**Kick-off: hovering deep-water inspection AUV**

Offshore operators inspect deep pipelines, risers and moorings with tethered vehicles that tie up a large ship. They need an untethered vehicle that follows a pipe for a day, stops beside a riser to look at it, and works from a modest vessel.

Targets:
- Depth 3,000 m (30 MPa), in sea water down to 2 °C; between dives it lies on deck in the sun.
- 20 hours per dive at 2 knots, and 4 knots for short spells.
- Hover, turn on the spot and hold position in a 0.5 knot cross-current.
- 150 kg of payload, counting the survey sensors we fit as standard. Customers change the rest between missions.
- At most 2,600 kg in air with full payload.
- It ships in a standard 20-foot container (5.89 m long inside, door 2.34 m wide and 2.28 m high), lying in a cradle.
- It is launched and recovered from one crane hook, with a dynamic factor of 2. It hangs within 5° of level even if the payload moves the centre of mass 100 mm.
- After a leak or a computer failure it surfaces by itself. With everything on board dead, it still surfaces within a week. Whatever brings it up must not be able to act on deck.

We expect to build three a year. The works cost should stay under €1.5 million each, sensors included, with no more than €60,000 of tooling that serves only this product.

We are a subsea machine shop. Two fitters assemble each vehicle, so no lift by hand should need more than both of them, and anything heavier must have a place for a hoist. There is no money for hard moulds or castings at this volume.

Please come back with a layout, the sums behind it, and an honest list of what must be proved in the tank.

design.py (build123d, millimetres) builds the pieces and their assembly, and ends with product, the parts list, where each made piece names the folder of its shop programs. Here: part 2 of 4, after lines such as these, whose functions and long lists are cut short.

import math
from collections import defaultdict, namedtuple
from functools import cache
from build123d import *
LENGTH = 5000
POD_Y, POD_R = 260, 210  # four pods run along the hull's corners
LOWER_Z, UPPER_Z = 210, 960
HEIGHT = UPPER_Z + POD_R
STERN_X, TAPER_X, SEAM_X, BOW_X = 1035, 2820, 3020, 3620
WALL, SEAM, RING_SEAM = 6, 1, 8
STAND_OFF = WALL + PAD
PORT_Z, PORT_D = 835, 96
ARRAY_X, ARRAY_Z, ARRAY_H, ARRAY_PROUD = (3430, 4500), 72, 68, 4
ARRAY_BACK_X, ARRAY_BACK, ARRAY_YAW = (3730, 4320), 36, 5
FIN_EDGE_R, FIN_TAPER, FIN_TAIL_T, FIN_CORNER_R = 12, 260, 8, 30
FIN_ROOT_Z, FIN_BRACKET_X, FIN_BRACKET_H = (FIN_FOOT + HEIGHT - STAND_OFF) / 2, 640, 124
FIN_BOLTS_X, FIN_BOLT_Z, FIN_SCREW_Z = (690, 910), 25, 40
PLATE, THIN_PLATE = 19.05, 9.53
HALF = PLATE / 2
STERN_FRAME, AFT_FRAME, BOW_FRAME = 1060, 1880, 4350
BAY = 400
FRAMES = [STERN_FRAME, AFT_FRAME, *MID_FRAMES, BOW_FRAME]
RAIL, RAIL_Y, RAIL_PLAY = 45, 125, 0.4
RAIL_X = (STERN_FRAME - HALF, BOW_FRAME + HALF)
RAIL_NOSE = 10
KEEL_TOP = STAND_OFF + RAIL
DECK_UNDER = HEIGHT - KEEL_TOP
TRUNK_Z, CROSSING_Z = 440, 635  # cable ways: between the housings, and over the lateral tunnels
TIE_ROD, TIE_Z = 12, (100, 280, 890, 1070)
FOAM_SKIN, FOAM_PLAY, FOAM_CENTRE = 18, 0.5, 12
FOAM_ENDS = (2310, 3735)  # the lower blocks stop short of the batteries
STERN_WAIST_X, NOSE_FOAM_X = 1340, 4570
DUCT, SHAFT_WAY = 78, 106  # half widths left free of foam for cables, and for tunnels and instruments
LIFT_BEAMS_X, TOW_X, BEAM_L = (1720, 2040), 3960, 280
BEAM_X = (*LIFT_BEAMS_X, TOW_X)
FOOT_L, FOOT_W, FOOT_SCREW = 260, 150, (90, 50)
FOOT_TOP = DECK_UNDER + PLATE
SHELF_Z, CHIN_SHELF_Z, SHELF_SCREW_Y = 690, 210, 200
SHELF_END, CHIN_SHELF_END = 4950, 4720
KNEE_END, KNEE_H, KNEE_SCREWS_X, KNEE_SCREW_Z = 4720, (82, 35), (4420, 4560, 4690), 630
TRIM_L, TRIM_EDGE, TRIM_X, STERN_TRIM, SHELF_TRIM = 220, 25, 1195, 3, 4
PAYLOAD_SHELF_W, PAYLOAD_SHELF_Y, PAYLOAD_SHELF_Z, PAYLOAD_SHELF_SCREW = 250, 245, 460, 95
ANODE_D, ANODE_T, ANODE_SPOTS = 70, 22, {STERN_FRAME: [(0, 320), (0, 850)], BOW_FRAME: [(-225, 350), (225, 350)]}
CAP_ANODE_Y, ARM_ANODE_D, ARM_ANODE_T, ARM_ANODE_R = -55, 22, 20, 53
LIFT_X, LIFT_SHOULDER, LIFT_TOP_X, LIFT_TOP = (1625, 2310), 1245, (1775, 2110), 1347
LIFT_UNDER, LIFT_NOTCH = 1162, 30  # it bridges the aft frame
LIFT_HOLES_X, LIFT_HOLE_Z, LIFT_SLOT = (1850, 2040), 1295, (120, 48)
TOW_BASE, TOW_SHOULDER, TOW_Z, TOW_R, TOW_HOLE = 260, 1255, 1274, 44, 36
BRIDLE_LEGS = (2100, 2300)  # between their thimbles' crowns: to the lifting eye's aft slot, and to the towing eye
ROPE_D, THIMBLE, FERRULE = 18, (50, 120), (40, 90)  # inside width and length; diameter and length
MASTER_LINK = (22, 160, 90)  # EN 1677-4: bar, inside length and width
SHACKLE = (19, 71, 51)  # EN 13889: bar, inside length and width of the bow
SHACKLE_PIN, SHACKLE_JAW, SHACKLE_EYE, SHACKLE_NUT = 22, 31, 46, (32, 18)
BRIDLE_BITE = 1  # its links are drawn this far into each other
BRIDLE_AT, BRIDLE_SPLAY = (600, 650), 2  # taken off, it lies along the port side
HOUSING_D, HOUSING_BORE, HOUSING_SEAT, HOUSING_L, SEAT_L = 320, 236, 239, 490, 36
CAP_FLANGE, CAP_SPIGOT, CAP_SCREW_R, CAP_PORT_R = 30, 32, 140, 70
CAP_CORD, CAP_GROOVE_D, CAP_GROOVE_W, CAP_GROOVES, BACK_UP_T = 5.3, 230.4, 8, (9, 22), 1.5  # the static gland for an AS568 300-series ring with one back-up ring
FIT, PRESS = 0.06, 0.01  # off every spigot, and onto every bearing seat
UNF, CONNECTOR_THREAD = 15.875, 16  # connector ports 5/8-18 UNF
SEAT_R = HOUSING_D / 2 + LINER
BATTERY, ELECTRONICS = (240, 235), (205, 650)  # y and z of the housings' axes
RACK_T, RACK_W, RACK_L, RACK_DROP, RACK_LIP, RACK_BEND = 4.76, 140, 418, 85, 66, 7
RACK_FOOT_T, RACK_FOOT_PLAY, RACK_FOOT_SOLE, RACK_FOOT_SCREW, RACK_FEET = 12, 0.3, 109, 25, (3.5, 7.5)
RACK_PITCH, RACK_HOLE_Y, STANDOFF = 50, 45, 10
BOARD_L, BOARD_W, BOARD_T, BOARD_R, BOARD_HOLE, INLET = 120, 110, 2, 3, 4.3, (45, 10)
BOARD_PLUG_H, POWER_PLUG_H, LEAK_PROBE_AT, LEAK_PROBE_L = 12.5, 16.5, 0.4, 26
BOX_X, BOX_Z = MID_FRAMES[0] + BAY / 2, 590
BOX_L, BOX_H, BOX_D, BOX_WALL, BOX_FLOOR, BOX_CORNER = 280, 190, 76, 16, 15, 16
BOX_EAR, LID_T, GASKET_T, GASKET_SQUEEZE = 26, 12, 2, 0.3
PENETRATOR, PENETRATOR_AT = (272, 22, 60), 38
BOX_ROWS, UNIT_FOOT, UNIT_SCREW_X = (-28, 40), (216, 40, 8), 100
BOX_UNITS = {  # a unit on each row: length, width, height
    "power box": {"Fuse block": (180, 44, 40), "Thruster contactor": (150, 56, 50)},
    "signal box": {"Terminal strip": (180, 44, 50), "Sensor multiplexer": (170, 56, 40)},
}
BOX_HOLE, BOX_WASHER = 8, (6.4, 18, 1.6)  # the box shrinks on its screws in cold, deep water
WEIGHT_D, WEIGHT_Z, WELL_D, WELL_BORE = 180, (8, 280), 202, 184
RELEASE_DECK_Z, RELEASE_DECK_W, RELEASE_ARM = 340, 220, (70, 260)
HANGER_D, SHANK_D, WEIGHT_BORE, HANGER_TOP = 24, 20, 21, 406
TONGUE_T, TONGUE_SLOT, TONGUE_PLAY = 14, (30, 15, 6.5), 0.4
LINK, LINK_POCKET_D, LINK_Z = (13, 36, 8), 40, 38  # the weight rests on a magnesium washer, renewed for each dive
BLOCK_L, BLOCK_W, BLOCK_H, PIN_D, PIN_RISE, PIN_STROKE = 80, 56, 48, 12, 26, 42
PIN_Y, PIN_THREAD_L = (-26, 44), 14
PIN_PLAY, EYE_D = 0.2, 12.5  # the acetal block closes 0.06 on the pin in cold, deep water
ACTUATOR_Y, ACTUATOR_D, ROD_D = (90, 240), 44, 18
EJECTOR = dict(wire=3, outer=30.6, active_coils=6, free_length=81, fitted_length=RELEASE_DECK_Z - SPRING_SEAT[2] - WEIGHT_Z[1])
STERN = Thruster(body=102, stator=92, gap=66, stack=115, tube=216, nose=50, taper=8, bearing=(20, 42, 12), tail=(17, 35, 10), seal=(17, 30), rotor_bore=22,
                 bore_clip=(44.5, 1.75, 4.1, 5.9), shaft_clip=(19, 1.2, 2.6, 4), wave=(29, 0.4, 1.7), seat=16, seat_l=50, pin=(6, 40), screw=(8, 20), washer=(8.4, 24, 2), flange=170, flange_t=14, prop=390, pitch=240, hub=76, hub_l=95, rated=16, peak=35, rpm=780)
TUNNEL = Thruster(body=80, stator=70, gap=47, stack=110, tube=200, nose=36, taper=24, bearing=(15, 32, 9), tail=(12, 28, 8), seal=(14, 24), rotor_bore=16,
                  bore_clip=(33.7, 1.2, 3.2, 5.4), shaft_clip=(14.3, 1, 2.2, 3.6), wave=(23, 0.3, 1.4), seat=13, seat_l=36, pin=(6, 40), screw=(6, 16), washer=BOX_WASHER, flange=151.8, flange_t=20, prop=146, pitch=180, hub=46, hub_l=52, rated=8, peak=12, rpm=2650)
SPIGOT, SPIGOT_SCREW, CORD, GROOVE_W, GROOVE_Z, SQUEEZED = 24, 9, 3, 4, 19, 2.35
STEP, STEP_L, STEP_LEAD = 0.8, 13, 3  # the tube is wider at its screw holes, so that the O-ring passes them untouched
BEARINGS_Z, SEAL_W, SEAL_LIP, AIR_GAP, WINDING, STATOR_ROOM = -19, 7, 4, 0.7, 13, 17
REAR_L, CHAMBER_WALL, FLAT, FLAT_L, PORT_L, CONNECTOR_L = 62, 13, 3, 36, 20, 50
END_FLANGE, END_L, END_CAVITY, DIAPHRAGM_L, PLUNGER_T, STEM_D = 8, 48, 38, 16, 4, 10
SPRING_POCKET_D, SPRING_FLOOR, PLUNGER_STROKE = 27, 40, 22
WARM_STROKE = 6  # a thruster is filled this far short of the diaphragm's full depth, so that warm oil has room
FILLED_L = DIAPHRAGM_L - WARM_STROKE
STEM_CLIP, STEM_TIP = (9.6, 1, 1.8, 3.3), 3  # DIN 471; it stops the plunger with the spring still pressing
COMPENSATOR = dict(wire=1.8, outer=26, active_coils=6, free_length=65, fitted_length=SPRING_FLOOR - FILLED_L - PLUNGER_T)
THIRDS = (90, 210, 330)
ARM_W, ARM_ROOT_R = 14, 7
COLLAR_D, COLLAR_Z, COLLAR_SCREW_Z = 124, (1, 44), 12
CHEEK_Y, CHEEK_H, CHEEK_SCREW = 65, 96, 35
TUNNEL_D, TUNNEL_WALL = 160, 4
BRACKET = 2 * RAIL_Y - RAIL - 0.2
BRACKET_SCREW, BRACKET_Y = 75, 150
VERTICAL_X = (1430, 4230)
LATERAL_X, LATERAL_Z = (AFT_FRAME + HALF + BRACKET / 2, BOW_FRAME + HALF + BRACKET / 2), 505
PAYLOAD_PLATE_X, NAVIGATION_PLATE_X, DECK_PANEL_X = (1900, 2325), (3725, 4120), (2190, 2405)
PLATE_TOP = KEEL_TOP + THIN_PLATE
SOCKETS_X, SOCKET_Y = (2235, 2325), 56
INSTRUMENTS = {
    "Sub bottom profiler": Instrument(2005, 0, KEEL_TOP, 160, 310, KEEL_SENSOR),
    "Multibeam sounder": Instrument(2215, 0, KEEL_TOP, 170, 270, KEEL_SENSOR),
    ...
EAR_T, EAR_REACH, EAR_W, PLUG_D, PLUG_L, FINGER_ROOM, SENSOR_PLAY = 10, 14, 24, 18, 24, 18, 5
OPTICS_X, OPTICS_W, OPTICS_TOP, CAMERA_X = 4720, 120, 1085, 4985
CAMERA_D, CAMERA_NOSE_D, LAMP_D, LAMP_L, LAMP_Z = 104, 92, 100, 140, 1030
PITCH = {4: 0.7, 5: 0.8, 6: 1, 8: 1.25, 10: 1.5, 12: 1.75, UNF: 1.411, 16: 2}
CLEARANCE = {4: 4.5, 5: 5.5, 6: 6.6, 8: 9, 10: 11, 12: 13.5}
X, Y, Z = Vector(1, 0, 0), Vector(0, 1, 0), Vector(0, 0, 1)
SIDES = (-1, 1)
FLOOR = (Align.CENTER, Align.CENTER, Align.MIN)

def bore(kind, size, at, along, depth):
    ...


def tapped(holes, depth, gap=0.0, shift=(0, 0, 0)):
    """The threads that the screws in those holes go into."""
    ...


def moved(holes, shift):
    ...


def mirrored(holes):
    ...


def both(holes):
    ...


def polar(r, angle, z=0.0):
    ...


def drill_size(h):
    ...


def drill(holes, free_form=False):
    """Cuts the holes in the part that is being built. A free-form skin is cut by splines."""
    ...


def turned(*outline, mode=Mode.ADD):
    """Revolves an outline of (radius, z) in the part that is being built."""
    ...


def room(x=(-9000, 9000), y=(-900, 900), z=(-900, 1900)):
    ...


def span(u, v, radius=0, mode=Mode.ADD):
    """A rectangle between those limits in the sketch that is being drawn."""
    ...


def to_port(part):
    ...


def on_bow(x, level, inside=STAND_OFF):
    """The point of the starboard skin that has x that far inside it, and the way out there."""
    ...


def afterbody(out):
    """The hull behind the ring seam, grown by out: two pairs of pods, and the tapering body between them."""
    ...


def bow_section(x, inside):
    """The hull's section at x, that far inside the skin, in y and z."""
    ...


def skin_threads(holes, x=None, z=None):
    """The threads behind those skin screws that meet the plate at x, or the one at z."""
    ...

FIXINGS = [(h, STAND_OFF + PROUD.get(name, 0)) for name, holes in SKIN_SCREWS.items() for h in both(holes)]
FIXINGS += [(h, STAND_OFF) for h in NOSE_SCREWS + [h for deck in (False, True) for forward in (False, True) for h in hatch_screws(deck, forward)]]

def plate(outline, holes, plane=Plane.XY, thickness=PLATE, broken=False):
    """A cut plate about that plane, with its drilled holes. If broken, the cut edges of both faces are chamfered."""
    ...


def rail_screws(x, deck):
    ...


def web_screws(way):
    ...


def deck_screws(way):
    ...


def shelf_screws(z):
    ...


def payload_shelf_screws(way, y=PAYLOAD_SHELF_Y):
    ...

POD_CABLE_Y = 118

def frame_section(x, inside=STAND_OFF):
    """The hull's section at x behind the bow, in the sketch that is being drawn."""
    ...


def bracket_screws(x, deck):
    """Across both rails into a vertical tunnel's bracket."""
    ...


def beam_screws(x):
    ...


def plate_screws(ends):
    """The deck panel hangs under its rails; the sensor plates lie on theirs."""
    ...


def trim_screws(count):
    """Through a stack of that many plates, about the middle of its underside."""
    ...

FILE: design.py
def rail_holes(deck):
    """About the middle of the rail's section; a rail serves either side, so the brackets' holes are sunk on both flanks."""
    holes = [h for x in FRAMES for h in rail_screws(x, deck)] + [h for x in VERTICAL_X for h in bracket_screws(x, deck)]
    holes += [t for t in skin_threads(FIXINGS) if abs(t.at.Y + RAIL_Y) < 1 and (t.at.Z > HEIGHT / 2) == deck and abs(t.along.Z) > 0.999]
    if deck:
        holes += tapped([h for x in BEAM_X for h in beam_screws(x)], 24) + tapped(plate_screws(DECK_PANEL_X), 14)
    else:
        holes += tapped(plate_screws(PAYLOAD_PLATE_X) + plate_screws(NAVIGATION_PLATE_X), 14) + tapped(trim_screws(STERN_TRIM), 27, shift=(TRIM_X, 0, KEEL_TOP))
    holes = moved([h for h in holes if h.at.Y < 0], (0, RAIL_Y, -rail_z(deck)))
    return holes + mirrored([h for h in holes if h.along.Y > 0.9])


def rail_z(deck):
    return DECK_UNDER + RAIL / 2 if deck else KEEL_TOP - RAIL / 2


def rail(deck):
    with BuildPart() as bar:
        with BuildSketch(Plane.YZ.offset(RAIL_X[0])):
            Rectangle(RAIL, RAIL)
        extrude(amount=RAIL_X[1] - RAIL_X[0] + RAIL_NOSE)
        drill(rail_holes(deck))
    return bar.part


def make_keel_rail():
    return rail(False)


def make_deck_rail():
    return rail(True)


# A box lies on the web with its floor on z = 0 and its penetrator toward -y
BOX_SCREWS = [bore("clear", 6, (side * (BOX_L + BOX_EAR) / 2, side * BOX_H / 4, BOX_FLOOR), -Z, BOX_FLOOR) for side in SIDES]
BOX_PLACES = [Plane((BOX_X, side * HALF, BOX_Z), x_dir=-X * side, z_dir=Y * side) for side in SIDES]
CENTRE_WEB_HOLES = [h for way in SIDES for h in tapped(web_screws(way), 24, shift=-X * way * BAY / 2)]
CENTRE_WEB_HOLES += [bore("tap", 6, p.from_local_coords(h.at - Z * BOX_FLOOR) - X * BOX_X, -p.z_dir, PLATE + 2) for p in BOX_PLACES for h in BOX_SCREWS]


def centre_web_outline():
    with BuildSketch() as outline:
        span((-BAY / 2 + HALF, BAY / 2 - HALF), (KEEL_TOP + 20, DECK_UNDER - 20))
        for z in ((130, 470), (720, 1040)):
            span((-135, 135), z, 60, mode=Mode.SUBTRACT)
    return outline.sketch


def make_centre_web():
    """Stiffens a bay against racking."""
    return plate(centre_web_outline(), CENTRE_WEB_HOLES, Plane.XZ)


FOOT_HOLES = [bore("clear", 12, (a * FOOT_SCREW[0], b * FOOT_SCREW[1], HALF), -Z, PLATE) for a in SIDES for b in SIDES]


def eye_foot_outline():
    with BuildSketch() as outline:
        RectangleRounded(FOOT_L, FOOT_W, 10)
    return outline.sketch


def make_eye_foot():
    """An eye is welded to it with fillets of 10 on both sides."""
    return plate(eye_foot_outline(), FOOT_HOLES)


def beam_outline():
    with BuildSketch() as outline:
        RectangleRounded(BEAM_L, 2 * RAIL_Y + RAIL, 10)
    return outline.sketch


def beam_holes():
    return moved(beam_screws(0), -Z * (DECK_UNDER - HALF)) + tapped(FOOT_HOLES, PLATE + 4, shift=Z * PLATE)


def make_lift_beam():
    """Lies under both deck rails, so that the lift bears on them and not on its screws."""
    return plate(beam_outline(), beam_holes())


FIN_BRACKET_HOLES = [bore(kind, 8, (x, -HALF, z), Y, depth) for x in FIN_BOLTS_X for kind, z, depth in (("clear", FIN_BOLT_Z, PLATE), ("tap", -FIN_BOLT_Z, PLATE + 3))]
FIN_BRACKET_HOLES += [bore("tap", 8, (STERN_FRAME - HALF, 0, side * FIN_SCREW_Z), -X, 24) for side in SIDES]


def fin_bracket_outline():
    with BuildSketch() as outline:
        span((FIN_BRACKET_X, STERN_FRAME - HALF), (-FIN_BRACKET_H / 2, FIN_BRACKET_H / 2))
        fillet(outline.vertices().group_by(Axis.X)[0], FIN_CORNER_R)
    return outline.sketch


def make_fin_bracket():
    """Two of them, one turned over, clamp the fin's root between them."""
    return plate(fin_bracket_outline(), FIN_BRACKET_HOLES, Plane.XZ, broken=True)


def trim_outline():
    with BuildSketch() as outline:
        RectangleRounded(TRIM_L, 2 * RAIL_Y + RAIL, 10)
    return outline.sketch


TRIM_HOLES = moved(trim_screws(1), -Z * HALF)


def make_trim_weight():
    return plate(trim_outline(), TRIM_HOLES)


# The trim plates lie across a shelf; a payload takes their threads, or the four of M8 between them
PAYLOAD_SHELF_HOLES = [h for way in SIDES for h in tapped(payload_shelf_screws(way, y=0), 24, shift=(-way * BAY / 2, 0, -PAYLOAD_SHELF_Z))]
PAYLOAD_SHELF_HOLES += [bore("tap", size, (h.at.Y * share, h.at.X, HALF), -Z, PLATE + 3) for h in TRIM_HOLES for size, share in ((10, 1), (8, 0.4))]


def payload_shelf_outline():
    with BuildSketch() as outline:
        Rectangle(BAY - PLATE, PAYLOAD_SHELF_W)
        RectangleRounded(280, 110, 30, mode=Mode.SUBTRACT)
    return outline.sketch


def make_payload_shelf():
    return plate(payload_shelf_outline(), PAYLOAD_SHELF_HOLES)


def make_anode(d=ANODE_D, thickness=ANODE_T, screw=8):
    with BuildPart() as anode:
        turned((CLEARANCE[screw] / 2, 0), (d / 2, 0), (d / 2, thickness), (CLEARANCE[screw] / 2, thickness))
        fillet(anode.edges().group_by(Axis.Z)[-1].sort_by(Edge.length)[-1], min(thickness / 2, d / 4))
    return anode.part


def lifting_eye_outline():
    with BuildSketch() as outline:
        (aft, fore), toe = LIFT_X, LIFT_BEAMS_X[1] + FOOT_L / 2 - 15
        Polygon((aft, FOOT_TOP), (toe, FOOT_TOP), (toe, LIFT_UNDER), (fore, LIFT_UNDER), (fore, LIFT_SHOULDER),
                (LIFT_TOP_X[1], LIFT_TOP), (LIFT_TOP_X[0], LIFT_TOP), (aft, LIFT_SHOULDER), align=None)
        fillet(outline.vertices().filter_by_position(Axis.Y, HEIGHT, 2 * HEIGHT), 60)
        span((AFT_FRAME - LIFT_NOTCH / 2, AFT_FRAME + LIFT_NOTCH / 2), (DECK_UNDER, LIFT_UNDER + 6), 10, mode=Mode.SUBTRACT)
        with Locations([(x, LIFT_HOLE_Z) for x in LIFT_HOLES_X]):
            SlotOverall(*LIFT_SLOT, mode=Mode.SUBTRACT)
    return outline.sketch


def make_lifting_eye():
    return plate(lifting_eye_outline(), [], Plane.XZ, broken=True)


def towing_eye_outline():
    with BuildSketch() as outline:
        half = TOW_BASE / 2
        Polygon((-half, FOOT_TOP), (half, FOOT_TOP), (half, TOW_SHOULDER), (0, TOW_Z + TOW_R + 8), (-half, TOW_SHOULDER), align=None)
        fillet(outline.vertices().sort_by(Axis.Y)[-1], 2 * TOW_R)
        fillet(outline.vertices().filter_by_position(Axis.Y, TOW_SHOULDER - 1, TOW_SHOULDER + 1), 15)
        with Locations((0, TOW_Z)):
            Circle(TOW_HOLE / 2, mode=Mode.SUBTRACT)
    return outline.sketch


def make_towing_eye():
    return plate(towing_eye_outline(), [], Plane.XZ, broken=True)


def bight(d, width, reach, gap):
    """Round stock bent about the origin to that inside width. Its ends lie that far along x, with that gap between them."""
    r, half = (width + d) / 2, (gap + d) / 2
    turn = math.degrees(math.atan2(half, reach) + math.acos(r / math.hypot(reach, half)))
    with BuildPart() as loop:
        with BuildLine():
            start = Line((reach, half), polar(r, turn))
            ThreePointArc(polar(r, turn), (-r, 0), polar(r, -turn))
            Line(polar(r, -turn), (reach, -half))
        with BuildSketch(Plane(start @ 0, z_dir=start % 0)):
            Circle(d / 2)
        sweep()
    return loop.part


def bow_shackle():
    """About the middle of its bow, with its bolt and nut toward +x."""
    bar, length, width = SHACKLE
    reach, cheek = length + (SHACKLE_PIN - width) / 2, bar + 2
    with BuildPart() as shackle:
        add(bight(bar, width, reach, SHACKLE_JAW + cheek - bar))
        for side in SIDES:
            jaw = Plane((reach, side * SHACKLE_JAW / 2, 0), z_dir=Y * side)
            with BuildSketch(jaw):
                Circle(SHACKLE_EYE / 2)
            extrude(amount=cheek)
            with BuildSketch(jaw.offset(cheek)):
                RegularPolygon(SHACKLE_NUT[0] / 2, 6, major_radius=False)
            extrude(amount=SHACKLE_NUT[1])
        with BuildSketch(jaw):
            Circle(SHACKLE_PIN / 2)
        extrude(amount=-SHACKLE_JAW)
    return shackle.part


def bridle_leg(length):
    """From one thimble's crown at the origin along x, with a shackle in the other."""
    (width, eye), (ferrule_d, ferrule_l) = THIMBLE, FERRULE
    with BuildPart() as leg:
        for crown, turn in ((0, 0), (length, 180)):
            end = Pos(crown, 0, 0) * Rot(90, turn, 0)
            add(end * Pos(width / 2, 0, 0) * bight(ROPE_D, width, eye - width / 2 + 3, 1))
            add(end * Solid.make_cylinder(ferrule_d / 2, ferrule_l, Plane.YZ.offset(eye)))
        with BuildSketch(Plane.YZ.offset(eye + ferrule_l)):
            Circle(ROPE_D / 2)
        extrude(amount=length - 2 * (eye + ferrule_l))
        add(Pos(length + SHACKLE[2] / 2 + BRIDLE_BITE, 0, 0) * bow_shackle())
    return leg.part


def make_lifting_bridle():
    """Bought made up and proof-loaded, about the master link's lower bend. It is drawn taut, as one piece"""
    bar, length, width = MASTER_LINK
    straight, apart = (length - width) / 2, FERRULE[0] / 2
    crown = math.sqrt(((width - ROPE_D) / 2) ** 2 - apart**2) + ROPE_D / 2 + BRIDLE_BITE
    with BuildPart() as bridle:
        for x, turn in ((0, 180), (-2 * straight, 0)):
            add(Pos(x, 0, 0) * Rot(0, 0, turn) * bight(bar, width, straight, width))
        for side, leg in zip(SIDES, BRIDLE_LEGS):
            add(Pos(crown, side * apart, 0) * Rot(0, 0, side * BRIDLE_SPLAY) * bridle_leg(leg))
    return bridle.part


def ear_layout(unit):
    """The ears' angle, and their side of the seat. The keel's sensors hang under their plates, and come out through the keel hatch."""
    return (45, -1) if unit.z == KEEL_TOP else (90, 1)


def ear_screws(unit):
    angle, way = ear_layout(unit)
    return [bore("clear", 6, polar(side * (unit.d / 2 + EAR_REACH), angle, way * EAR_T), -Z * way, EAR_T) for side in SIDES]


def seated_at(z, ends=(0, LENGTH)):
    return [unit for unit in INSTRUMENTS.values() if unit.z == z and ends[0] < unit.x < ends[1]]


def instrument_threads(units, thickness):
    return [h for u in units for h in tapped(ear_screws(u), min(thickness + 2, 12), shift=(u.x, u.y, ear_layout(u)[1] * thickness / 2))]


POST_SCREWS = both([bore("sunk", 8, (OPTICS_X - HALF, OPTICS_W / 3, -HALF), Z, PLATE)])
KNEE_SCREWS = both([bore("sunk", 8, (x, SHELF_SCREW_Y, HALF), -Z, PLATE) for x in KNEE_SCREWS_X])
KNEE_HOLES = [bore("tap", 8, (x, 0, SHELF_Z - HALF), -Z, 24) for x in KNEE_SCREWS_X] + [bore("tap", 8, (BOW_FRAME + HALF, 0, KNEE_SCREW_Z), X, 24)]


def knee_outline():
    root, top = BOW_FRAME + HALF, SHELF_Z - HALF
    with BuildSketch() as outline:
        Polygon((root, top - KNEE_H[0]), (KNEE_END, top - KNEE_H[1]), (KNEE_END, top), (root, top), align=None)
    return outline.sketch


def make_shelf_knee():
    """Two of them carry the sensor shelf off the bow frame."""
    return plate(knee_outline(), KNEE_HOLES, Plane.XZ)


def shelf_holes(z):
    holes = tapped(shelf_screws(z), 24, shift=(BOW_FRAME, 0, -z)) + moved([t for t in skin_threads(FIXINGS, z=z) if t.at.X > BOW_FRAME + PLATE], -Z * z)
    return holes + instrument_threads(seated_at(z + HALF), PLATE) + (POST_SCREWS + KNEE_SCREWS) * (z == SHELF_Z)


def shelf_outline(z):
    """Follows the waterline, so that the skin's screws go squarely into its edge."""
    start, end = BOW_FRAME + HALF, SHELF_END if z == SHELF_Z else CHIN_SHELF_END
    points = [p - n * STAND_OFF for p, n in (on_bow(end - (end - start) * (k / 8) ** 1.5, z) for k in range(9))]
    points = [(x, p.Y) for x, p in zip([end, *(p.X for p in points[1:-1]), start], points)]
    with BuildSketch() as outline:
        with BuildLine():
            for side in SIDES:
                Spline([(x, side * y) for x, y in points])
            for x, y in (points[0], points[-1]):
                Line((x, y), (x, -y))
        make_face()
        span((start + 35, 4535), (-120, 120), 30, mode=Mode.SUBTRACT)
        if z == SHELF_Z:
            span((OPTICS_X + 35, 4880), (-90, 90), 30, mode=Mode.SUBTRACT)
    return outline.sketch


def make_sensor_shelf():
    return plate(shelf_outline(SHELF_Z), shelf_holes(SHELF_Z))


def make_chin_shelf():
    return plate(shelf_outline(CHIN_SHELF_Z), shelf_holes(CHIN_SHELF_Z))


def units_on(ends):
    return seated_at(DECK_UNDER if ends == DECK_PANEL_X else KEEL_TOP, ends)


def sensor_plate_z(ends):
    return DECK_UNDER - THIN_PLATE / 2 if ends == DECK_PANEL_X else KEEL_TOP + THIN_PLATE / 2


def sensor_plate_holes(ends):
    return moved(plate_screws(ends), -Z * sensor_plate_z(ends)) + instrument_threads(units_on(ends), THIN_PLATE)


def sensor_plate_outline(ends):
    with BuildSketch() as outline:
        span(ends, (-RAIL_Y - RAIL / 2, RAIL_Y + RAIL / 2), 10)
        for unit in units_on(ends):
            with Locations((unit.x, unit.y)):
                Circle(unit.d / 2 + 0.5, mode=Mode.SUBTRACT)
    return outline.sketch


def make_payload_plate():
    return plate(sensor_plate_outline(PAYLOAD_PLATE_X), sensor_plate_holes(PAYLOAD_PLATE_X), thickness=THIN_PLATE)


def make_navigation_plate():
    return plate(sensor_plate_outline(NAVIGATION_PLATE_X), sensor_plate_holes(NAVIGATION_PLATE_X), thickness=THIN_PLATE)


def make_deck_panel():
    return plate(sensor_plate_outline(DECK_PANEL_X), sensor_plate_holes(DECK_PANEL_X), thickness=THIN_PLATE)


def optics_screws(z):
    return both([bore("clear", 6, (-HALF, OPTICS_W / 4, z), X, PLATE)])


POST_HOLES = tapped(POST_SCREWS, 24, shift=(HALF - OPTICS_X, 0, SHELF_Z)) + optics_screws(PORT_Z) + optics_screws(LAMP_Z)


def optics_post_outline():
    with BuildSketch() as outline:
        span((-OPTICS_W / 2, OPTICS_W / 2), (SHELF_Z + HALF, OPTICS_TOP))
        fillet(outline.vertices().group_by(Axis.Y)[-1], 40)
        with Locations((0, PORT_Z), (0, LAMP_Z)):
            Circle(PLUG_D / 2 + 3, mode=Mode.SUBTRACT)
        with Locations((0, (PORT_Z + LAMP_Z) / 2)):
            Circle(35, mode=Mode.SUBTRACT)
    return outline.sketch


def make_optics_post():
    return plate(optics_post_outline(), POST_HOLES, Plane.YZ)


# ======== Instruments, bought; each is drawn as its pressure housing on a flange with two ears
def make_instrument(name):
    unit = INSTRUMENTS[name]
    r, (angle, way) = unit.d / 2, ear_layout(unit)
    with BuildPart() as body:
        turned((0, -unit.below), (r, -unit.below), (r, unit.height), (0, unit.height))
        fillet(body.edges().sort_by(Axis.Z)[-1], min(r - 4, 14))
        with BuildSketch():
            SlotCenterToCenter(unit.d + 2 * EAR_REACH, EAR_W, rotation=angle)
        extrude(amount=way * EAR_T)
        if unit.z + unit.height < DECK_UNDER:
            Cylinder(PLUG_D / 2, unit.height + PLUG_L, align=FLOOR)
        drill(ear_screws(unit))
    return body.part


OPTICS_THREADS = [bore("tap", 6, (0, side * OPTICS_W / 4, 0), Z, 13) for side in SIDES]


def make_camera():
    length, r = CAMERA_X - OPTICS_X, CAMERA_NOSE_D / 2
    with BuildPart() as camera:
        turned((0, -PLUG_L - PLATE), (PLUG_D / 2, -PLUG_L - PLATE), (PLUG_D / 2, 0), (CAMERA_D / 2, 0), (CAMERA_D / 2, length - 30), (r, length - 30), (r, length), (0, length))
        turned((0, length - 2), (r - 7, length - 2), (r - 6, length), (0, length), mode=Mode.SUBTRACT)  # the port's glass, within its bezel
        drill(OPTICS_THREADS)
    return camera.part


def make_lamp():
    r = LAMP_D / 2
    with BuildPart() as lamp:
        turned((0, -PLUG_L - PLATE), (PLUG_D / 2, -PLUG_L - PLATE), (PLUG_D / 2, 0), (r - 10, 0), (r - 10, LAMP_L / 2), (r, LAMP_L - 30), (r, LAMP_L), (r - 6, LAMP_L), (r - 7, LAMP_L - 3), (0, LAMP_L - 3))
        drill(OPTICS_THREADS)
    return lamp.part


# ======== Buoyancy: syntactic foam, bought cut to shape
def between(bay):
    return FRAMES[bay] + HALF + FOAM_PLAY, FRAMES[bay + 1] - HALF - FOAM_PLAY


def foam(ends, z, cuts):
    """A starboard block between those ends and heights, less rooms of (x, half width, z)."""
    with BuildPart() as block:
        if ends[0] > BOW_X:
            loft([Plane.YZ.offset(x) * bow_section(x, FOAM_SKIN) for x in (ends[0], sum(ends) / 2, ends[1])])
        elif z == WAIST_FOAM:
            add(afterbody(-FOAM_SKIN))
            add(room(ends), mode=Mode.INTERSECT)
        else:
            with BuildSketch(Plane.YZ.offset(ends[0])):
                frame_section(ends[0], FOAM_SKIN)
            extrude(amount=ends[1] - ends[0])
        add(room(y=(-900, -FOAM_CENTRE), z=z), mode=Mode.INTERSECT)
        rails = [room(y=(-RAIL_Y - RAIL / 2 - 2, 0), z=z) for z in ((-10, KEEL_TOP + 2), (DECK_UNDER - 2, 1900))]
        for cut in [*rails, *(room(x, y if isinstance(y, tuple) else (-y, 0), z) for x, y, z in cuts + KEY_WAYS)]:
            add(cut, mode=Mode.SUBTRACT)
        with BuildSketch(Plane.YZ):
            with Locations([(-POD_Y, z) for z in TIE_Z]):
                Circle(TIE_ROD / 2 + 0.25)
        extrude(amount=LENGTH, mode=Mode.SUBTRACT)
    return block.part


ALL = (-9000, 9000)
UPPER_FOAM, WAIST_FOAM, LOWER_FOAM = (UPPER_Z - POD_R + FOAM_SKIN + 0.5, 1900), (LOWER_Z + POD_R - 10, 1900), (-10, LOWER_Z + POD_R - FOAM_SKIN - 0.5)
STERN_CUTS = [((0, VERTICAL_X[0] + SHAFT_WAY), SHAFT_WAY, ALL), ((0, STERN_FRAME + 160), POD_CABLE_Y + 22, ALL)]
BEAM_CUTS = [((x - BEAM_L / 2 - 4, x + BEAM_L / 2 + 4), RAIL_Y + RAIL / 2 + 2, (DECK_UNDER - PLATE - 16, 1900)) for x in BEAM_X]
SENSOR_CUTS = [(ALL, SHAFT_WAY, ALL), (ALL, RAIL_Y + RAIL / 2 + 2, (-10, PLATE_TOP + 24))]
OVER_HOUSINGS = ELECTRONICS[1] + SEAT_R + 3  # they slide out sideways under the foam
KEY_WAYS = [((x + side * BRACKET_SCREW - 12, x + side * BRACKET_SCREW + 12), 900, z) for x in VERTICAL_X for side in SIDES for z in ((-10, KEEL_TOP - 10), (DECK_UNDER + 10, 1900))]
KEY_WAYS += [((x - 80, x), 900, (LATERAL_Z - BRACKET / 2, LATERAL_Z + BRACKET / 2)) for x in (AFT_FRAME, BOW_FRAME)]  # a key reaches the tunnels' screws past the foam
DUCT_CUT = (ALL, DUCT, (0, CROSSING_Z + 55))


@cache
def make_upper_stern_foam():
    cable_ways = [((0, STERN_WAIST_X), 900, (0, UPPER_FOAM[0])), (ALL, SHAFT_WAY, (CROSSING_Z - 50, CROSSING_Z + 90))]
    return foam(between(0), WAIST_FOAM, [*STERN_CUTS, *cable_ways, BEAM_CUTS[0]])


@cache
def make_lower_stern_foam():
    return foam(between(0), LOWER_FOAM, [*STERN_CUTS, ((0, TRIM_X + TRIM_L / 2 + 4), RAIL_Y + RAIL / 2 + 2, ALL)])


@cache
def make_upper_aft_foam():
    sockets = [(ALL, *BEAM_CUTS[1][1:]), ((DECK_PANEL_X[0], LENGTH), SOCKET_Y + 14, (DECK_UNDER - 130, 1900))]
    return foam(between(1), WAIST_FOAM, [((0, LATERAL_X[0] + BRACKET / 2 + 52), 900, (0, LATERAL_Z + BRACKET / 2 + 4)), *sockets, DUCT_CUT])


@cache
def make_lower_aft_foam():
    return foam((between(1)[0], FOAM_ENDS[0]), LOWER_FOAM, SENSOR_CUTS)


@cache
def make_middle_foam():
    return foam(between(2), (OVER_HOUSINGS, 1900), [])


@cache
def make_upper_bow_foam():
    cuts = [((0, FOAM_ENDS[1] - 20), 900, (0, OVER_HOUSINGS)), ((VERTICAL_X[1] - 170, LENGTH), SHAFT_WAY, (0, DUCT_CUT[2][1]))]
    return foam(between(5), WAIST_FOAM, [*cuts, ((VERTICAL_X[1] - SHAFT_WAY, LENGTH), SHAFT_WAY, ALL), BEAM_CUTS[2], DUCT_CUT])


@cache
def make_lower_bow_foam():
    array = [(ALL, (-900, -215), (0, 75)), (ALL, (-900, -282), (0, ARRAY_Z + 42)), ((ARRAY_BACK_X[1] - 20, LENGTH), 900, (0, 88))]
    return foam((FOAM_ENDS[1], between(5)[1]), LOWER_FOAM, SENSOR_CUTS + array)


@cache
def make_nose_foam():
    return foam((BOW_FRAME + HALF + FOAM_PLAY, NOSE_FOAM_X), (SHELF_Z + HALF + 2, 1900), [(ALL, SHAFT_WAY, ALL)])


def make_port_nose_foam():
    return to_port(make_nose_foam())


def make_port_upper_stern_foam():
    return to_port(make_upper_stern_foam())


def make_port_lower_stern_foam():
    return to_port(make_lower_stern_foam())


def make_port_upper_aft_foam():
    return to_port(make_upper_aft_foam())


def make_port_lower_aft_foam():
    return to_port(make_lower_aft_foam())


def make_port_upper_bow_foam():
    return to_port(make_upper_bow_foam())


def make_port_lower_bow_foam():
    return to_port(make_lower_bow_foam())


# ======== One-atmosphere housings. A cap seats on z = 0, its spigot points to -z, and +y is up
CAP_SCREWS = [bore("clear", 8, polar(CAP_SCREW_R, a, CAP_FLANGE), -Z, CAP_FLANGE) for a in range(45, 360, 90)]

# Two screws in these jack a cap off its seals; eye bolts in them carry the housing
JACKING_THREADS = [bore("tap", 10, polar(CAP_SCREW_R, a, CAP_FLANGE), -Z, CAP_FLANGE + 3) for a in (0, 180)]
# The seats and threads of the cap screws are masked in anodising, so that they bond the tube and both caps to the anode
CAP_ANODE_SCREW = [bore("clear", 8, (0, CAP_ANODE_Y, CAP_FLANGE + ANODE_T), -Z, ANODE_T)]
*CAP_PORTS, VENT = [bore("tap", UNF, polar(CAP_PORT_R, a, CAP_FLANGE), -Z, CONNECTOR_THREAD + 4) for a in (30, 90, 150, 350)]
RACK_SCREWS = [bore("clear", 6, (side * 40, -50, -CAP_SPIGOT - RACK_T), Z, RACK_T) for side in SIDES]
TUBE_HOLES = [bore("tap", 8, polar(CAP_SCREW_R, a, side * HOUSING_L / 2), -Z * side, 23) for a in range(45, 360, 90) for side in SIDES]
BLIND_CAP_HOLES = CAP_SCREWS + JACKING_THREADS
CONNECTOR_CAP_HOLES = [*BLIND_CAP_HOLES, *CAP_PORTS, VENT, *tapped(RACK_SCREWS, 14), *tapped(CAP_ANODE_SCREW, 10)]
CONNECTOR_CAP_HOLES += [h._replace(kind="plain", size=drill_size(h), depth=CAP_FLANGE + CAP_SPIGOT + 2) for h in (*CAP_PORTS, VENT)]


def make_housing_tube():
    end, seat, r = HOUSING_L / 2, HOUSING_SEAT / 2, HOUSING_D / 2
    half = [(HOUSING_BORE / 2, end - SEAT_L - 2), (seat, end - SEAT_L), (seat, end - 4), (seat + 1.5, end), (r - 1, end), (r, end - 1)]
    with BuildPart() as tube:
        turned(*half, *[(p, -z) for p, z in half[::-1]])
        drill(TUBE_HOLES)
    return tube.part


def end_cap(holes):
    spigot, r = (HOUSING_SEAT - FIT) / 2, HOUSING_D / 2
    with BuildPart() as cap:
        turned((0, -CAP_SPIGOT), (spigot - 1, -CAP_SPIGOT), (spigot, 1 - CAP_SPIGOT), (spigot, 0), (r, 0), (r, CAP_FLANGE - 3), (r - 3, CAP_FLANGE), (0, CAP_FLANGE))
        for z in CAP_GROOVES:
            groove(CAP_GROOVE_D, HOUSING_SEAT, -z, CAP_GROOVE_W)
        drill(holes)
    return cap.part


def groove(inner, outer, z, width):
    turned((inner / 2, z - width / 2), (outer / 2, z - width / 2), (outer / 2, z + width / 2), (inner / 2, z + width / 2), mode=Mode.SUBTRACT)


def make_blind_cap():
    return end_cap(BLIND_CAP_HOLES)


def make_connector_cap():
    return end_cap(CONNECTOR_CAP_HOLES)


def station(k):
    return -CAP_SPIGOT - k * RACK_PITCH


def station_screws(*stations):
    return [bore("sunk", 5, (side * RACK_HOLE_Y, -RACK_DROP - RACK_T, station(k)), Y, RACK_T) for k in stations for side in SIDES]


STANDOFF_HOLES = [bore("tap", 4, (side * RACK_HOLE_Y, -RACK_DROP, station(k)), -Y, RACK_T + 1.5) for k in (6, 8) for side in SIDES]
LEAK_PROBE_HOLE = bore("tap", 8, (0, -RACK_DROP, station(LEAK_PROBE_AT)), -Y, RACK_T + 2.5)
RACK_FOOT_SCREWS = [bore("sunk", 5, (side * RACK_FOOT_SCREW, -RACK_DROP, 0), -Y, RACK_T) for side in SIDES]
RACK_FOOT_HOLES = tapped(RACK_FOOT_SCREWS, 13)
RACK_HOLES = [*RACK_SCREWS, *station_screws(1, 2, 3, 4, 5), *STANDOFF_HOLES, LEAK_PROBE_HOLE, *(h for k in RACK_FEET for h in moved(RACK_FOOT_SCREWS, Z * station(k)))]


def rack_foot_outline():
    with BuildSketch() as outline:
        Circle(HOUSING_BORE / 2 - RACK_FOOT_PLAY)
        span((-RACK_W / 2, RACK_W / 2), (-RACK_FOOT_SOLE, -RACK_DROP - RACK_T), mode=Mode.INTERSECT)
    return outline.sketch


def make_rack_foot():
    """The rack slides on two of them, and its edges stay clear of the seal's seat."""
    return plate(rack_foot_outline(), RACK_FOOT_HOLES, thickness=RACK_FOOT_T)


def make_rack():
    """A tray on the connector cap."""
    under, face = -RACK_DROP - RACK_T, -CAP_SPIGOT
    with BuildPart() as rack:
        with BuildSketch(Plane.YZ) as side:
            Polygon((under, face - RACK_L), (under + RACK_T, face - RACK_L), (under + RACK_T, face - RACK_T), (under + RACK_LIP, face - RACK_T), (under + RACK_LIP, face), (under, face), align=None)
            fillet(side.vertices().sort_by_distance((under, face))[0], RACK_BEND + RACK_T)
            fillet(side.vertices().sort_by_distance((under + RACK_T, face - RACK_T))[0], RACK_BEND)
        extrude(amount=RACK_W / 2, both=True)
        drill(RACK_HOLES)
    return rack.part


# Bought units on a rack: the stations that hold them, width, height, length
RACK_UNITS = {
    "Battery pack": ((1, 5), 0, 0, 0),
    "Vehicle computer": ((1,), 130, 110, 44),
    "Payload computer": ((2,), 130, 110, 44),
    "Ethernet switch": ((3,), 130, 80, 40),
    "Emergency battery": ((5,), 120, 90, 44),
    "Inertial unit": ((1, 2), 124, 110, 92),
    "Main converter": ((3,), 130, 110, 44),
    "Logic converter": ((4,), 120, 80, 36),
    "Insulation monitor": ((5,), 110, 70, 30),
}
CONTROL_UNITS, POWER_UNITS = list(RACK_UNITS)[1:5], list(RACK_UNITS)[5:]


def unit_threads(name):
    return tapped(station_screws(*RACK_UNITS[name][0]), 9)


def make_rack_unit(name):
    stations, width, height, length = RACK_UNITS[name]
    with BuildPart() as unit:
        with BuildSketch(Plane.XY.offset(station(sum(stations) / len(stations)))):
            span((-width / 2, width / 2), (-RACK_DROP, height - RACK_DROP), 4)
        extrude(amount=length / 2, both=True)
        drill(unit_threads(name))
    return unit.part


def make_battery_pack():
    with BuildPart() as pack:
        with BuildSketch(Plane.XY.offset(station(0.6))):
            Circle(HOUSING_BORE / 2 - 4)
            span((-HOUSING_D, HOUSING_D), (-HOUSING_D, -RACK_DROP), mode=Mode.SUBTRACT)
        extrude(amount=0.6 * RACK_PITCH - RACK_L)
        drill(unit_threads("Battery pack"))
    return pack.part


BOARD_HOLES = [(a * RACK_PITCH, b * RACK_HOLE_Y) for a in SIDES for b in SIDES]


def board():
    with BuildPart() as bare:
        with BuildSketch():
            RectangleRounded(BOARD_L, BOARD_W, BOARD_R)
            with Locations(BOARD_HOLES):
                Circle(BOARD_HOLE / 2, mode=Mode.SUBTRACT)
        extrude(amount=BOARD_T)
    return bare.part


def make_safety_board():
    return board()


def make_distribution_board():
    return board()


# ======== Junction boxes, filled with oil
LID_SPOTS = [(a * (BOX_L / 2 - BOX_WALL / 2 - 2), b * (BOX_H / 2 - BOX_WALL / 2 - 2)) for a in SIDES for b in SIDES] + [(0, b * (BOX_H - BOX_WALL) / 2) for b in SIDES]
LID_Z = BOX_D + GASKET_T - GASKET_SQUEEZE
LID_SCREWS = [bore("clear", 6, (x, y, LID_Z + LID_T), -Z, LID_T) for x, y in LID_SPOTS]
PENETRATOR_SCREWS = [bore("clear", 6, (side * (PENETRATOR[0] / 2 - 10), -BOX_H / 2 - PENETRATOR[1], PENETRATOR_AT), Y, PENETRATOR[1]) for side in SIDES]
UNIT_SCREWS = [bore("clear", 4, (side * UNIT_SCREW_X, 0, BOX_FLOOR + UNIT_FOOT[2]), -Z, UNIT_FOOT[2]) for side in SIDES]
BOX_TOP_HOLES = [h._replace(kind="plain", size=BOX_HOLE, depth=BOX_FLOOR + 2) for h in BOX_SCREWS] + tapped(LID_SCREWS, 19, LID_Z - BOX_D)
BOX_TOP_HOLES += [h for y in BOX_ROWS for h in tapped(UNIT_SCREWS, 9.2, shift=Y * y)]
BOX_SIDE_HOLES = tapped(PENETRATOR_SCREWS, 15) + [bore("plain", 24, (x, -BOX_H / 2, PENETRATOR_AT), Y, BOX_WALL + 2) for x in (-60, -25, 25, 60)]
BOX_SIDE_HOLES += [bore("tap", 16, (BOX_L / 4, BOX_H / 2, BOX_D / 2 + 4), -Y, BOX_WALL + 4)]


def box_rim(cavity=True, holes=False):
    with BuildSketch() as rim:
        RectangleRounded(BOX_L, BOX_H, 10)
        if cavity:
            RectangleRounded(BOX_L - 2 * BOX_WALL, BOX_H - 2 * BOX_WALL, BOX_CORNER, mode=Mode.SUBTRACT)
        if holes:
            with Locations(LID_SPOTS):
                Circle(CLEARANCE[6] / 2, mode=Mode.SUBTRACT)
    return rim.sketch


def make_junction_box():
    with BuildPart() as box:
        Box(BOX_L + 2 * BOX_EAR, BOX_H, BOX_FLOOR, align=FLOOR)
        extrude(box_rim(), amount=BOX_D)
        drill(BOX_TOP_HOLES + BOX_SIDE_HOLES)
    return box.part


def make_box_gasket():
    with BuildPart() as gasket:
        extrude(box_rim(holes=True), amount=GASKET_T)
    return gasket.part


def make_box_lid():
    with BuildPart() as lid:
        extrude(Plane.XY.offset(LID_Z) * box_rim(cavity=False), amount=LID_T)
        drill(LID_SCREWS)
    return lid.part


def make_penetrator():
    with BuildPart() as block:
        with BuildSketch(Plane.XZ.offset(BOX_H / 2)):
            with Locations((0, PENETRATOR_AT)):
                RectangleRounded(PENETRATOR[0], PENETRATOR[2], 8)
        extrude(amount=PENETRATOR[1])
        drill(PENETRATOR_SCREWS)
    return block.part


def make_box_unit(name):
    with BuildPart() as unit:
        with Locations((0, 0, BOX_FLOOR)):
            Box(*UNIT_FOOT, align=FLOOR)
            Box(*next(units[name] for units in BOX_UNITS.values() if name in units), align=FLOOR)
        drill(UNIT_SCREWS)
    return unit.part


def make_box_compensator():
    with BuildPart() as bladder:
        turned((0, -BOX_WALL), (8, -BOX_WALL), (8, 0), (14, 0), (14, 8), (30, 12), (30, 64), (24, 70), (0, 70))
    return bladder.part


# ======== Safety weight and its release, about the well's axis
RELEASE_TOP = RELEASE_DECK_Z + PLATE
PIN_Z = RELEASE_TOP + PIN_RISE
WELL_SCREWS = [bore("clear", 5, polar((WELL_D + WELL_BORE) / 4, a, RELEASE_TOP), -Z, PLATE) for a in (30, 150, 270)]
BLOCK_SCREWS = [bore("clear", 8, (side * (BLOCK_W / 2 - 10), side * (BLOCK_L / 2 - 11), RELEASE_TOP + BLOCK_H), -Z, BLOCK_H) for side in SIDES]
ACTUATOR_SCREWS = [bore("clear", 6, (side * 12, y, RELEASE_DECK_Z), Z, PLATE) for side, y in zip(SIDES, (ACTUATOR_Y[0] + 35, ACTUATOR_Y[1] - 15))]
RELEASE_DECK_HOLES = moved(WELL_SCREWS + ACTUATOR_SCREWS + tapped(BLOCK_SCREWS, PLATE + 3), -Z * (RELEASE_DECK_Z + HALF))
RELEASE_DECK_HOLES += [h for way in SIDES for h in tapped(deck_screws(way), 24, shift=(-way * BAY / 2, 0, -RELEASE_DECK_Z - HALF))]
WELL_HOLES = tapped(WELL_SCREWS, 13)
BLOCK_BORE = [bore("ream", PIN_D, (0, BLOCK_L / 2, PIN_Z), -Y, BLOCK_L + 2)]
HANGER_EYE = [bore("plain", EYE_D, (0, HANGER_D / 2, PIN_Z - (EYE_D - PIN_D + PIN_PLAY) / 2 + 0.01), -Y, HANGER_D + 2)]
HANGER_END, TONGUE_Z = LINK_Z + 1, RELEASE_TOP - TONGUE_PLAY
LINK_SCREW = [bore("clear", 12, (0, 0, LINK_Z - LINK[2]), Z, HANGER_END - LINK_Z + LINK[2])]
HANGER_THREAD = tapped(LINK_SCREW, 28)


def release_deck_outline():
    with BuildSketch() as outline:
        Rectangle(BAY - PLATE, RELEASE_DECK_W)
        span((-RELEASE_ARM[0] / 2, RELEASE_ARM[0] / 2), (0, RELEASE_ARM[1]), 12)
        Circle(HANGER_D / 2 + 0.5, mode=Mode.SUBTRACT)
        with Locations((-62, 0), (62, 0)):
            Circle(14, mode=Mode.SUBTRACT)  # water follows the falling weight
    return outline.sketch


def make_release_deck():
    return plate(release_deck_outline(), RELEASE_DECK_HOLES)


def make_weight_well():
    with BuildPart() as well:
        turned((WELL_BORE / 2, WALL + 1), (WELL_D / 2, WALL + 1), (WELL_D / 2, RELEASE_DECK_Z), (WELL_BORE / 2, RELEASE_DECK_Z))
        drill(WELL_HOLES)
    return well.part


def make_safety_weight():
    """It is jacked up over the hanger, which is pinned first. When the washer under it has corroded, the screw's head passes through its bore."""
    (low, high), r, pocket, inner = WEIGHT_Z, WEIGHT_D / 2, LINK_POCKET_D / 2, WEIGHT_BORE / 2
    with BuildPart() as weight:
        turned((inner, LINK_Z), (pocket, LINK_Z), (pocket, low), (r - 2, low), (r, low + 2), (r, high - 6), (r - 6, high), (inner, high))
    return weight.part


def stud(d, shoulder, way, length):
    """The outline of a turned thread from its end to its shoulder, with chamfer and relief."""
    r, root, relief = d / 2, d / 2 - 0.75 * PITCH[d], 2.5 * PITCH[d]
    return [(p, shoulder + way * z) for p, z in [(0, length), (root, length), (r, length - r + root), (r, relief), (root, relief), (root, 0)]]


def hanger_shank():
    r = SHANK_D / 2
    return [(r - 2, HANGER_END), (r, HANGER_END + 2), (r, WEIGHT_Z[1]), (HANGER_D / 2, WEIGHT_Z[1])]


def make_hanger():
    """The tongue turns the eye toward the pin, and its shoulders stop under the block at the pin's height."""
    r = HANGER_D / 2
    with BuildPart() as hanger:
        turned((0, HANGER_END), *hanger_shank(), (r, HANGER_TOP - 2), (r - 2, HANGER_TOP), (0, HANGER_TOP))
        with Locations([(0, side * (TONGUE_T + HANGER_D) / 2, TONGUE_Z) for side in SIDES]):
            Box(2 * HANGER_D, HANGER_D, 2 * BLOCK_H, align=FLOOR, mode=Mode.SUBTRACT)
        drill(HANGER_EYE + HANGER_THREAD)
    return hanger.part


def make_release_block():
    with BuildPart() as block:
        with BuildSketch(Plane.XY.offset(RELEASE_TOP)):
            Rectangle(BLOCK_W, BLOCK_L)
            RectangleRounded(*TONGUE_SLOT, mode=Mode.SUBTRACT)
        extrude(amount=BLOCK_H)
        drill(BLOCK_SCREWS + BLOCK_BORE)
    return block.part


def make_release_pin():
    r = (PIN_D - PIN_PLAY) / 2
    with BuildPart() as pin:
        turned(*stud(8, PIN_Y[1], 1, PIN_THREAD_L), (r, PIN_Y[1]), (r, PIN_Y[0] + 2), (r - 2, PIN_Y[0]), (0, PIN_Y[0]))
    return pin.part


ROD_THREAD = [bore("tap", 8, (0, 0, PIN_Y[1]), Z, PIN_THREAD_L + 2)]
ACTUATOR_THREADS = [bore("tap", 6, (h.at.X, PIN_RISE, h.at.Y), -Y, 13) for h in ACTUATOR_SCREWS]
PISTON = ACTUATOR_Y[0] + 10, ACTUATOR_Y[0] + 20


def make_actuator_case():
    """Along z like the pin; +y is down."""
    start, end = ACTUATOR_Y
    with BuildPart() as case:
        with BuildSketch(Plane.XY.offset(start)):
            Circle(ACTUATOR_D / 2)
            span((-ACTUATOR_D / 2, ACTUATOR_D / 2), (0, PIN_RISE))
        extrude(amount=end - start)
        Cylinder(ROD_D / 2 + 0.03, PISTON[0], align=FLOOR, mode=Mode.SUBTRACT)
        with Locations((0, 0, PISTON[0])):
            Cylinder(ROD_D / 2 + 2.03, PISTON[1] - PISTON[0] + PIN_STROKE, align=FLOOR, mode=Mode.SUBTRACT)
        drill(ACTUATOR_THREADS)
    return case.part


def make_actuator_rod():
    r = ROD_D / 2
    with BuildPart() as rod:
        turned((0, PIN_Y[1]), (r, PIN_Y[1]), (r, PISTON[0]), (r + 2, PISTON[0]), (r + 2, PISTON[1]), (0, PISTON[1]))
        drill(ROD_THREAD)
    return rod.part


def ring(inner, outer, length):
    with BuildPart() as part:
        Cylinder(outer / 2, length, align=FLOOR)
        Cylinder(inner / 2, length, align=FLOOR, mode=Mode.SUBTRACT)
    return part.part


def coil(spring):
    return ring(spring["outer"] - 2 * spring["wire"], spring["outer"], spring["fitted_length"])


def make_ejector_spring():
    return coil(EJECTOR)


def make_compensator_spring():
    return coil(COMPENSATOR)


# ======== Thrusters. The axis is z, the propeller at +z, the motor tube's front end on z = 0, the connector toward +x
def stack_z(t):
    start = SPIGOT + STATOR_ROOM - t.tube
    return start, start + t.stack


def back(t):
    return -t.tube - REAR_L


def tube_screws(t, z):
    return [bore("sunk", 5, polar(t.body / 2, a - 30, z), -polar(1, a - 30), (t.body - t.stator) / 2 - STEP) for a in THIRDS]


def front_screws(t):
    return tube_screws(t, -SPIGOT_SCREW)


def rear_screws(t):
    return tube_screws(t, SPIGOT_SCREW - t.tube)


def tube_mouth(t, end, way):
    """From an end of the tube inward, as far as the O-ring's seat."""
    seat = t.stator / 2 + 0.02
    return [(p, end + way * z) for p, z in ((seat + STEP + 0.5, 0), (seat + STEP, 0.5), (seat + STEP, STEP_L), (seat, STEP_L + STEP_LEAD))]


def spigot(t, end, way):
    """From its shoulder at that end of the tube to its tip."""
    r = (t.stator - FIT / 2) / 2
    return [(p, end + way * z) for p, z in ((r + STEP, 0), (r + STEP, STEP_L - 0.5), (r, STEP_L + 0.5), (r, SPIGOT - 1), (r - 1, SPIGOT))]


def motor_tube(t):
    seat, r, shoulder = t.stator / 2 + 0.02, t.body / 2, stack_z(t)[1]
    with BuildPart() as tube:
        turned((r, 0), *tube_mouth(t, 0, -1), (seat, -SPIGOT - 2), (seat - 2, -SPIGOT - 4), (seat - 2, shoulder), (seat, shoulder), *tube_mouth(t, -t.tube, 1)[::-1], (r, -t.tube))
        drill(front_screws(t) + rear_screws(t))
    return tube.part


COLLAR_SCREWS = [bore("sunk", 5, polar(COLLAR_D / 2, a, COLLAR_SCREW_Z), -polar(1, a), (COLLAR_D - STERN.body) / 2) for a in (0, 180)]


def cone_holes(t):
    return tapped(front_screws(t), 9.3) + tapped(COLLAR_SCREWS, 11) * (t == STERN)


def cone_bore(t):
    """From the motor's side: the bearing pair, room for the shaft's circlip, the seal, and the lip that holds it."""
    seat, shoulder, lip = t.bearing[1] / 2, BEARINGS_Z + 2 * t.bearing[2], t.nose - SEAL_LIP
    seal, mouth = t.seal[1] / 2, t.seal[0] / 2 + 1.5
    return [(seat + 0.8, -SPIGOT), (seat, 0.8 - SPIGOT), (seat, shoulder), (seat - 3, shoulder), (seat - 3, lip - SEAL_W - 8), (seal, lip - SEAL_W - 2), (seal, lip), (mouth, lip), (mouth, t.nose)]


def cone_skin(t):
    r = t.body / 2
    return [(t.hub / 2 if t == TUNNEL else r - t.taper, t.nose), (r, t.nose - t.taper), (r, 0), *spigot(t, 0, -1)]


def clip_slot(clip):
    return clip[1] + 0.1


def output_cone(t):
    with BuildPart() as cone:
        turned(*cone_bore(t), *cone_skin(t))
        groove(t.stator - 2 * SQUEEZED, t.stator, -GROOVE_Z, GROOVE_W)
        groove(t.bearing[1] - 2, t.bore_clip[0], BEARINGS_Z - clip_slot(t.bore_clip) / 2, clip_slot(t.bore_clip))
        drill(cone_holes(t))
    return cone.part


def end_screws(t):
    return [bore("clear", 4, polar(t.body / 2 - 5, a, back(t) - END_FLANGE), Z, END_FLANGE) for a in THIRDS]


def drive_screws(t):
    return [bore("clear", 4, (side * 17, 0, -t.tube - 12), Z, 10) for side in SIDES]


def wire_holes(t):
    return [bore("plain", 8, (0, side * (t.tail[1] / 2 + 7), SPIGOT - t.tube), -Z, SPIGOT + 4) for side in SIDES]


def ports(t):
    """Connector and oil plug, each on a flat."""
    r, z = t.body / 2 - FLAT, back(t) + PORT_L
    return [bore("tap", size, (side * r, 0, z), -X * side, CHAMBER_WALL - FLAT + 6) for side, size in ((1, UNF), (-1, 10))]


FLANGE_SCREWS = [bore("clear", 8, (a * CHEEK_SCREW, b * CHEEK_Y, -STERN.tube), -Z, STERN.flange_t) for a in SIDES for b in SIDES]
ARM_SCREWS = [bore("clear", 6, polar(TUNNEL_D / 2, a, -TUNNEL.tube - TUNNEL.flange_t / 2), -polar(1, a), TUNNEL_WALL) for a in THIRDS]
ARM_ANODE_SCREW = [bore("clear", 5, polar(ARM_ANODE_R, THIRDS[0], -TUNNEL.tube - TUNNEL.flange_t - ARM_ANODE_T), Z, ARM_ANODE_T)]


def rear_holes(t):
    """Those that are drilled in the jig."""
    mounting = FLANGE_SCREWS if t == STERN else tapped(ARM_SCREWS, 14) + tapped(ARM_ANODE_SCREW, 12)
    return tapped(rear_screws(t), 9.3) + tapped(drive_screws(t), 7.2) + wire_holes(t) + ports(t) + mounting


def rear_skin(t):
    r, z = t.body / 2, -t.tube
    return [*spigot(t, z, 1)[::-1], (t.flange / 2, z), (t.flange / 2, z - t.flange_t), (r, z - t.flange_t), (r, back(t))]


def rear_chamber(t):
    r, recess = t.body / 2 - CHAMBER_WALL, t.body / 2 - 9
    return [(recess, back(t)), (recess, back(t) + 1.7), (r, back(t) + 1.7), (r, -t.tube - 2), (0, -t.tube - 2)]


def wave_z(t):
    return SPIGOT - t.tube - t.tail[2] - t.wave[2]


def tail_seat(t):
    """The tail bearing floats in it, on a wave washer."""
    seat, mouth = t.tail[1] / 2, SPIGOT - t.tube
    return [(0, wave_z(t)), (seat, wave_z(t)), (seat, mouth - 0.8), (seat + 0.8, mouth)]


def spider(t):
    """What is left of a tunnel thruster's flange: three arms that reach the tunnel's wall."""
    with BuildSketch() as arms:
        Circle(t.body / 2 + 1)
        with PolarLocations(t.flange / 2, 3, THIRDS[0]):
            Rectangle(t.flange / 2 + 10, ARM_W)
        fillet(arms.vertices().filter_by(lambda v: Vector(v).length < t.body / 2 + 2 and abs(v.Y) > 1), ARM_ROOT_R)
    return arms.sketch


def rear_housing(t):
    with BuildPart() as housing:
        turned(*rear_skin(t), *rear_chamber(t), *tail_seat(t))
        groove(t.stator - 2 * SQUEEZED, t.stator, GROOVE_Z - t.tube, GROOVE_W)
        if t == TUNNEL:
            extrude(Plane.XY.offset(back(t)) * spider(t), amount=REAR_L + SPIGOT, mode=Mode.INTERSECT)
        with Locations([(side * (t.body - FLAT), 0, back(t)) for side in SIDES]):
            Box(t.body, t.body, FLAT_L, align=FLOOR, mode=Mode.SUBTRACT)
        drill(rear_holes(t) + tapped(end_screws(t), 10))
    return housing.part


def end_cap_skin(t):
    r, z = t.body / 2, back(t)
    return [(r, z), (r, z - END_FLANGE), (r - 9.5, z - END_FLANGE), (r - 9.5, z - END_L + 5), (r - 14.5, z - END_L)]


def end_cap_cavity(t):
    r, z, stem_hole, pocket = t.body / 2 - 15, back(t), STEM_D / 2 + 0.15, SPRING_POCKET_D / 2
    return [(stem_hole, z - END_L), (stem_hole, z - SPRING_FLOOR), (pocket, z - SPRING_FLOOR), (pocket, z - END_CAVITY), (r, z - END_CAVITY), (r, z)]


def compensator_holes(t):
    return end_screws(t) + [bore("plain", 6, (side * 19, 0, back(t) - END_L), Z, END_L - END_CAVITY + 2) for side in SIDES]  # the sea comes in behind the diaphragm


def compensator_cap(t):
    with BuildPart() as cap:
        turned(*end_cap_skin(t), *end_cap_cavity(t))
        drill(compensator_holes(t))
    return cap.part


def make_diaphragm(t):
    """As filled: its slack lies in a fold between the plunger's rim and the cap's bore."""
    r, floor, wall, fold_r = t.body / 2 - 15.5, -FILLED_L, 1.2, 1.7
    rim, fold = r - 2 * fold_r, floor - WARM_STROKE / 2 + fold_r
    with BuildPart() as hat:
        with BuildSketch(Plane.XZ):
            with BuildLine():
                Polyline((r, fold), (r, 0), (r + 6.3, 0), (r + 6.3, 2), (r - wall, 2), (r - wall, fold))
                SagittaArc((r - wall, fold), (rim + wall, fold), fold_r - wall)
                Polyline((rim + wall, fold), (rim + wall, floor + wall), (0, floor + wall), (0, floor), (rim, floor), (rim, fold))
                SagittaArc((rim, fold), (r, fold), -fold_r)
            make_face()
        revolve(axis=Axis.Z)
    return hat.part


STEM_CLIP_Z = DIAPHRAGM_L - END_L - PLUNGER_STROKE - clip_slot(STEM_CLIP) / 2
PLUNGER_L = STEM_TIP + clip_slot(STEM_CLIP) / 2 - STEM_CLIP_Z


def plunger_d(t):
    return t.body - 38


def plunger_stem(t):
    boss, r = COMPENSATOR["outer"] / 2 - COMPENSATOR["wire"] - 0.15, STEM_D / 2
    return [(plunger_d(t) / 2, -PLUNGER_T), (boss, -PLUNGER_T), (boss, -2 * PLUNGER_T), (r, -2 * PLUNGER_T), (r, 1 - PLUNGER_L), (r - 1, -PLUNGER_L)]


def plunger(t):
    """Its circlip stands off the cap by the stroke that is left, and lies on it when the oil is used up."""
    with BuildPart() as part:
        turned((0, 0), (plunger_d(t) / 2, 0), *plunger_stem(t), (0, -PLUNGER_L))
        groove(STEM_CLIP[0], STEM_D + 1, STEM_CLIP_Z, clip_slot(STEM_CLIP))
    return part.part


def make_plunger():
    return plunger(TUNNEL)


def make_stern_plunger():
    return plunger(STERN)


def hub_z(t):
    return t.nose + 3


def pin_z(t):
    return hub_z(t) + t.pin[0] / 2 + 3


def shaft_end(t):
    return hub_z(t) + t.seat_l


def prop_screw(t):
    return bore("clear", t.screw[0], (0, 0, shaft_end(t) + t.washer[2]), -Z, t.washer[2])


def shaft_thread(t):
    return tapped([prop_screw(t)], t.screw[1] + 2)


def shaft_pin_hole(t):
    return [bore("ream", t.pin[0], (t.seat / 2, 0, pin_z(t)), -X, t.seat + 2)]


def shaft_steps(t):
    """Diameter and end of each step, from the collar toward the tail and toward the propeller."""
    mouth, bearings_end = SPIGOT - t.tube, BEARINGS_Z + 2 * t.bearing[2]
    tail = [(t.rotor_bore - 0.04, mouth), (t.tail[0] + PRESS, mouth - t.tail[2] - 0.5)]
    return tail, [(t.bearing[0] + PRESS, bearings_end + 5), (t.seal[0], t.nose + 2), (t.seat, shaft_end(t))]
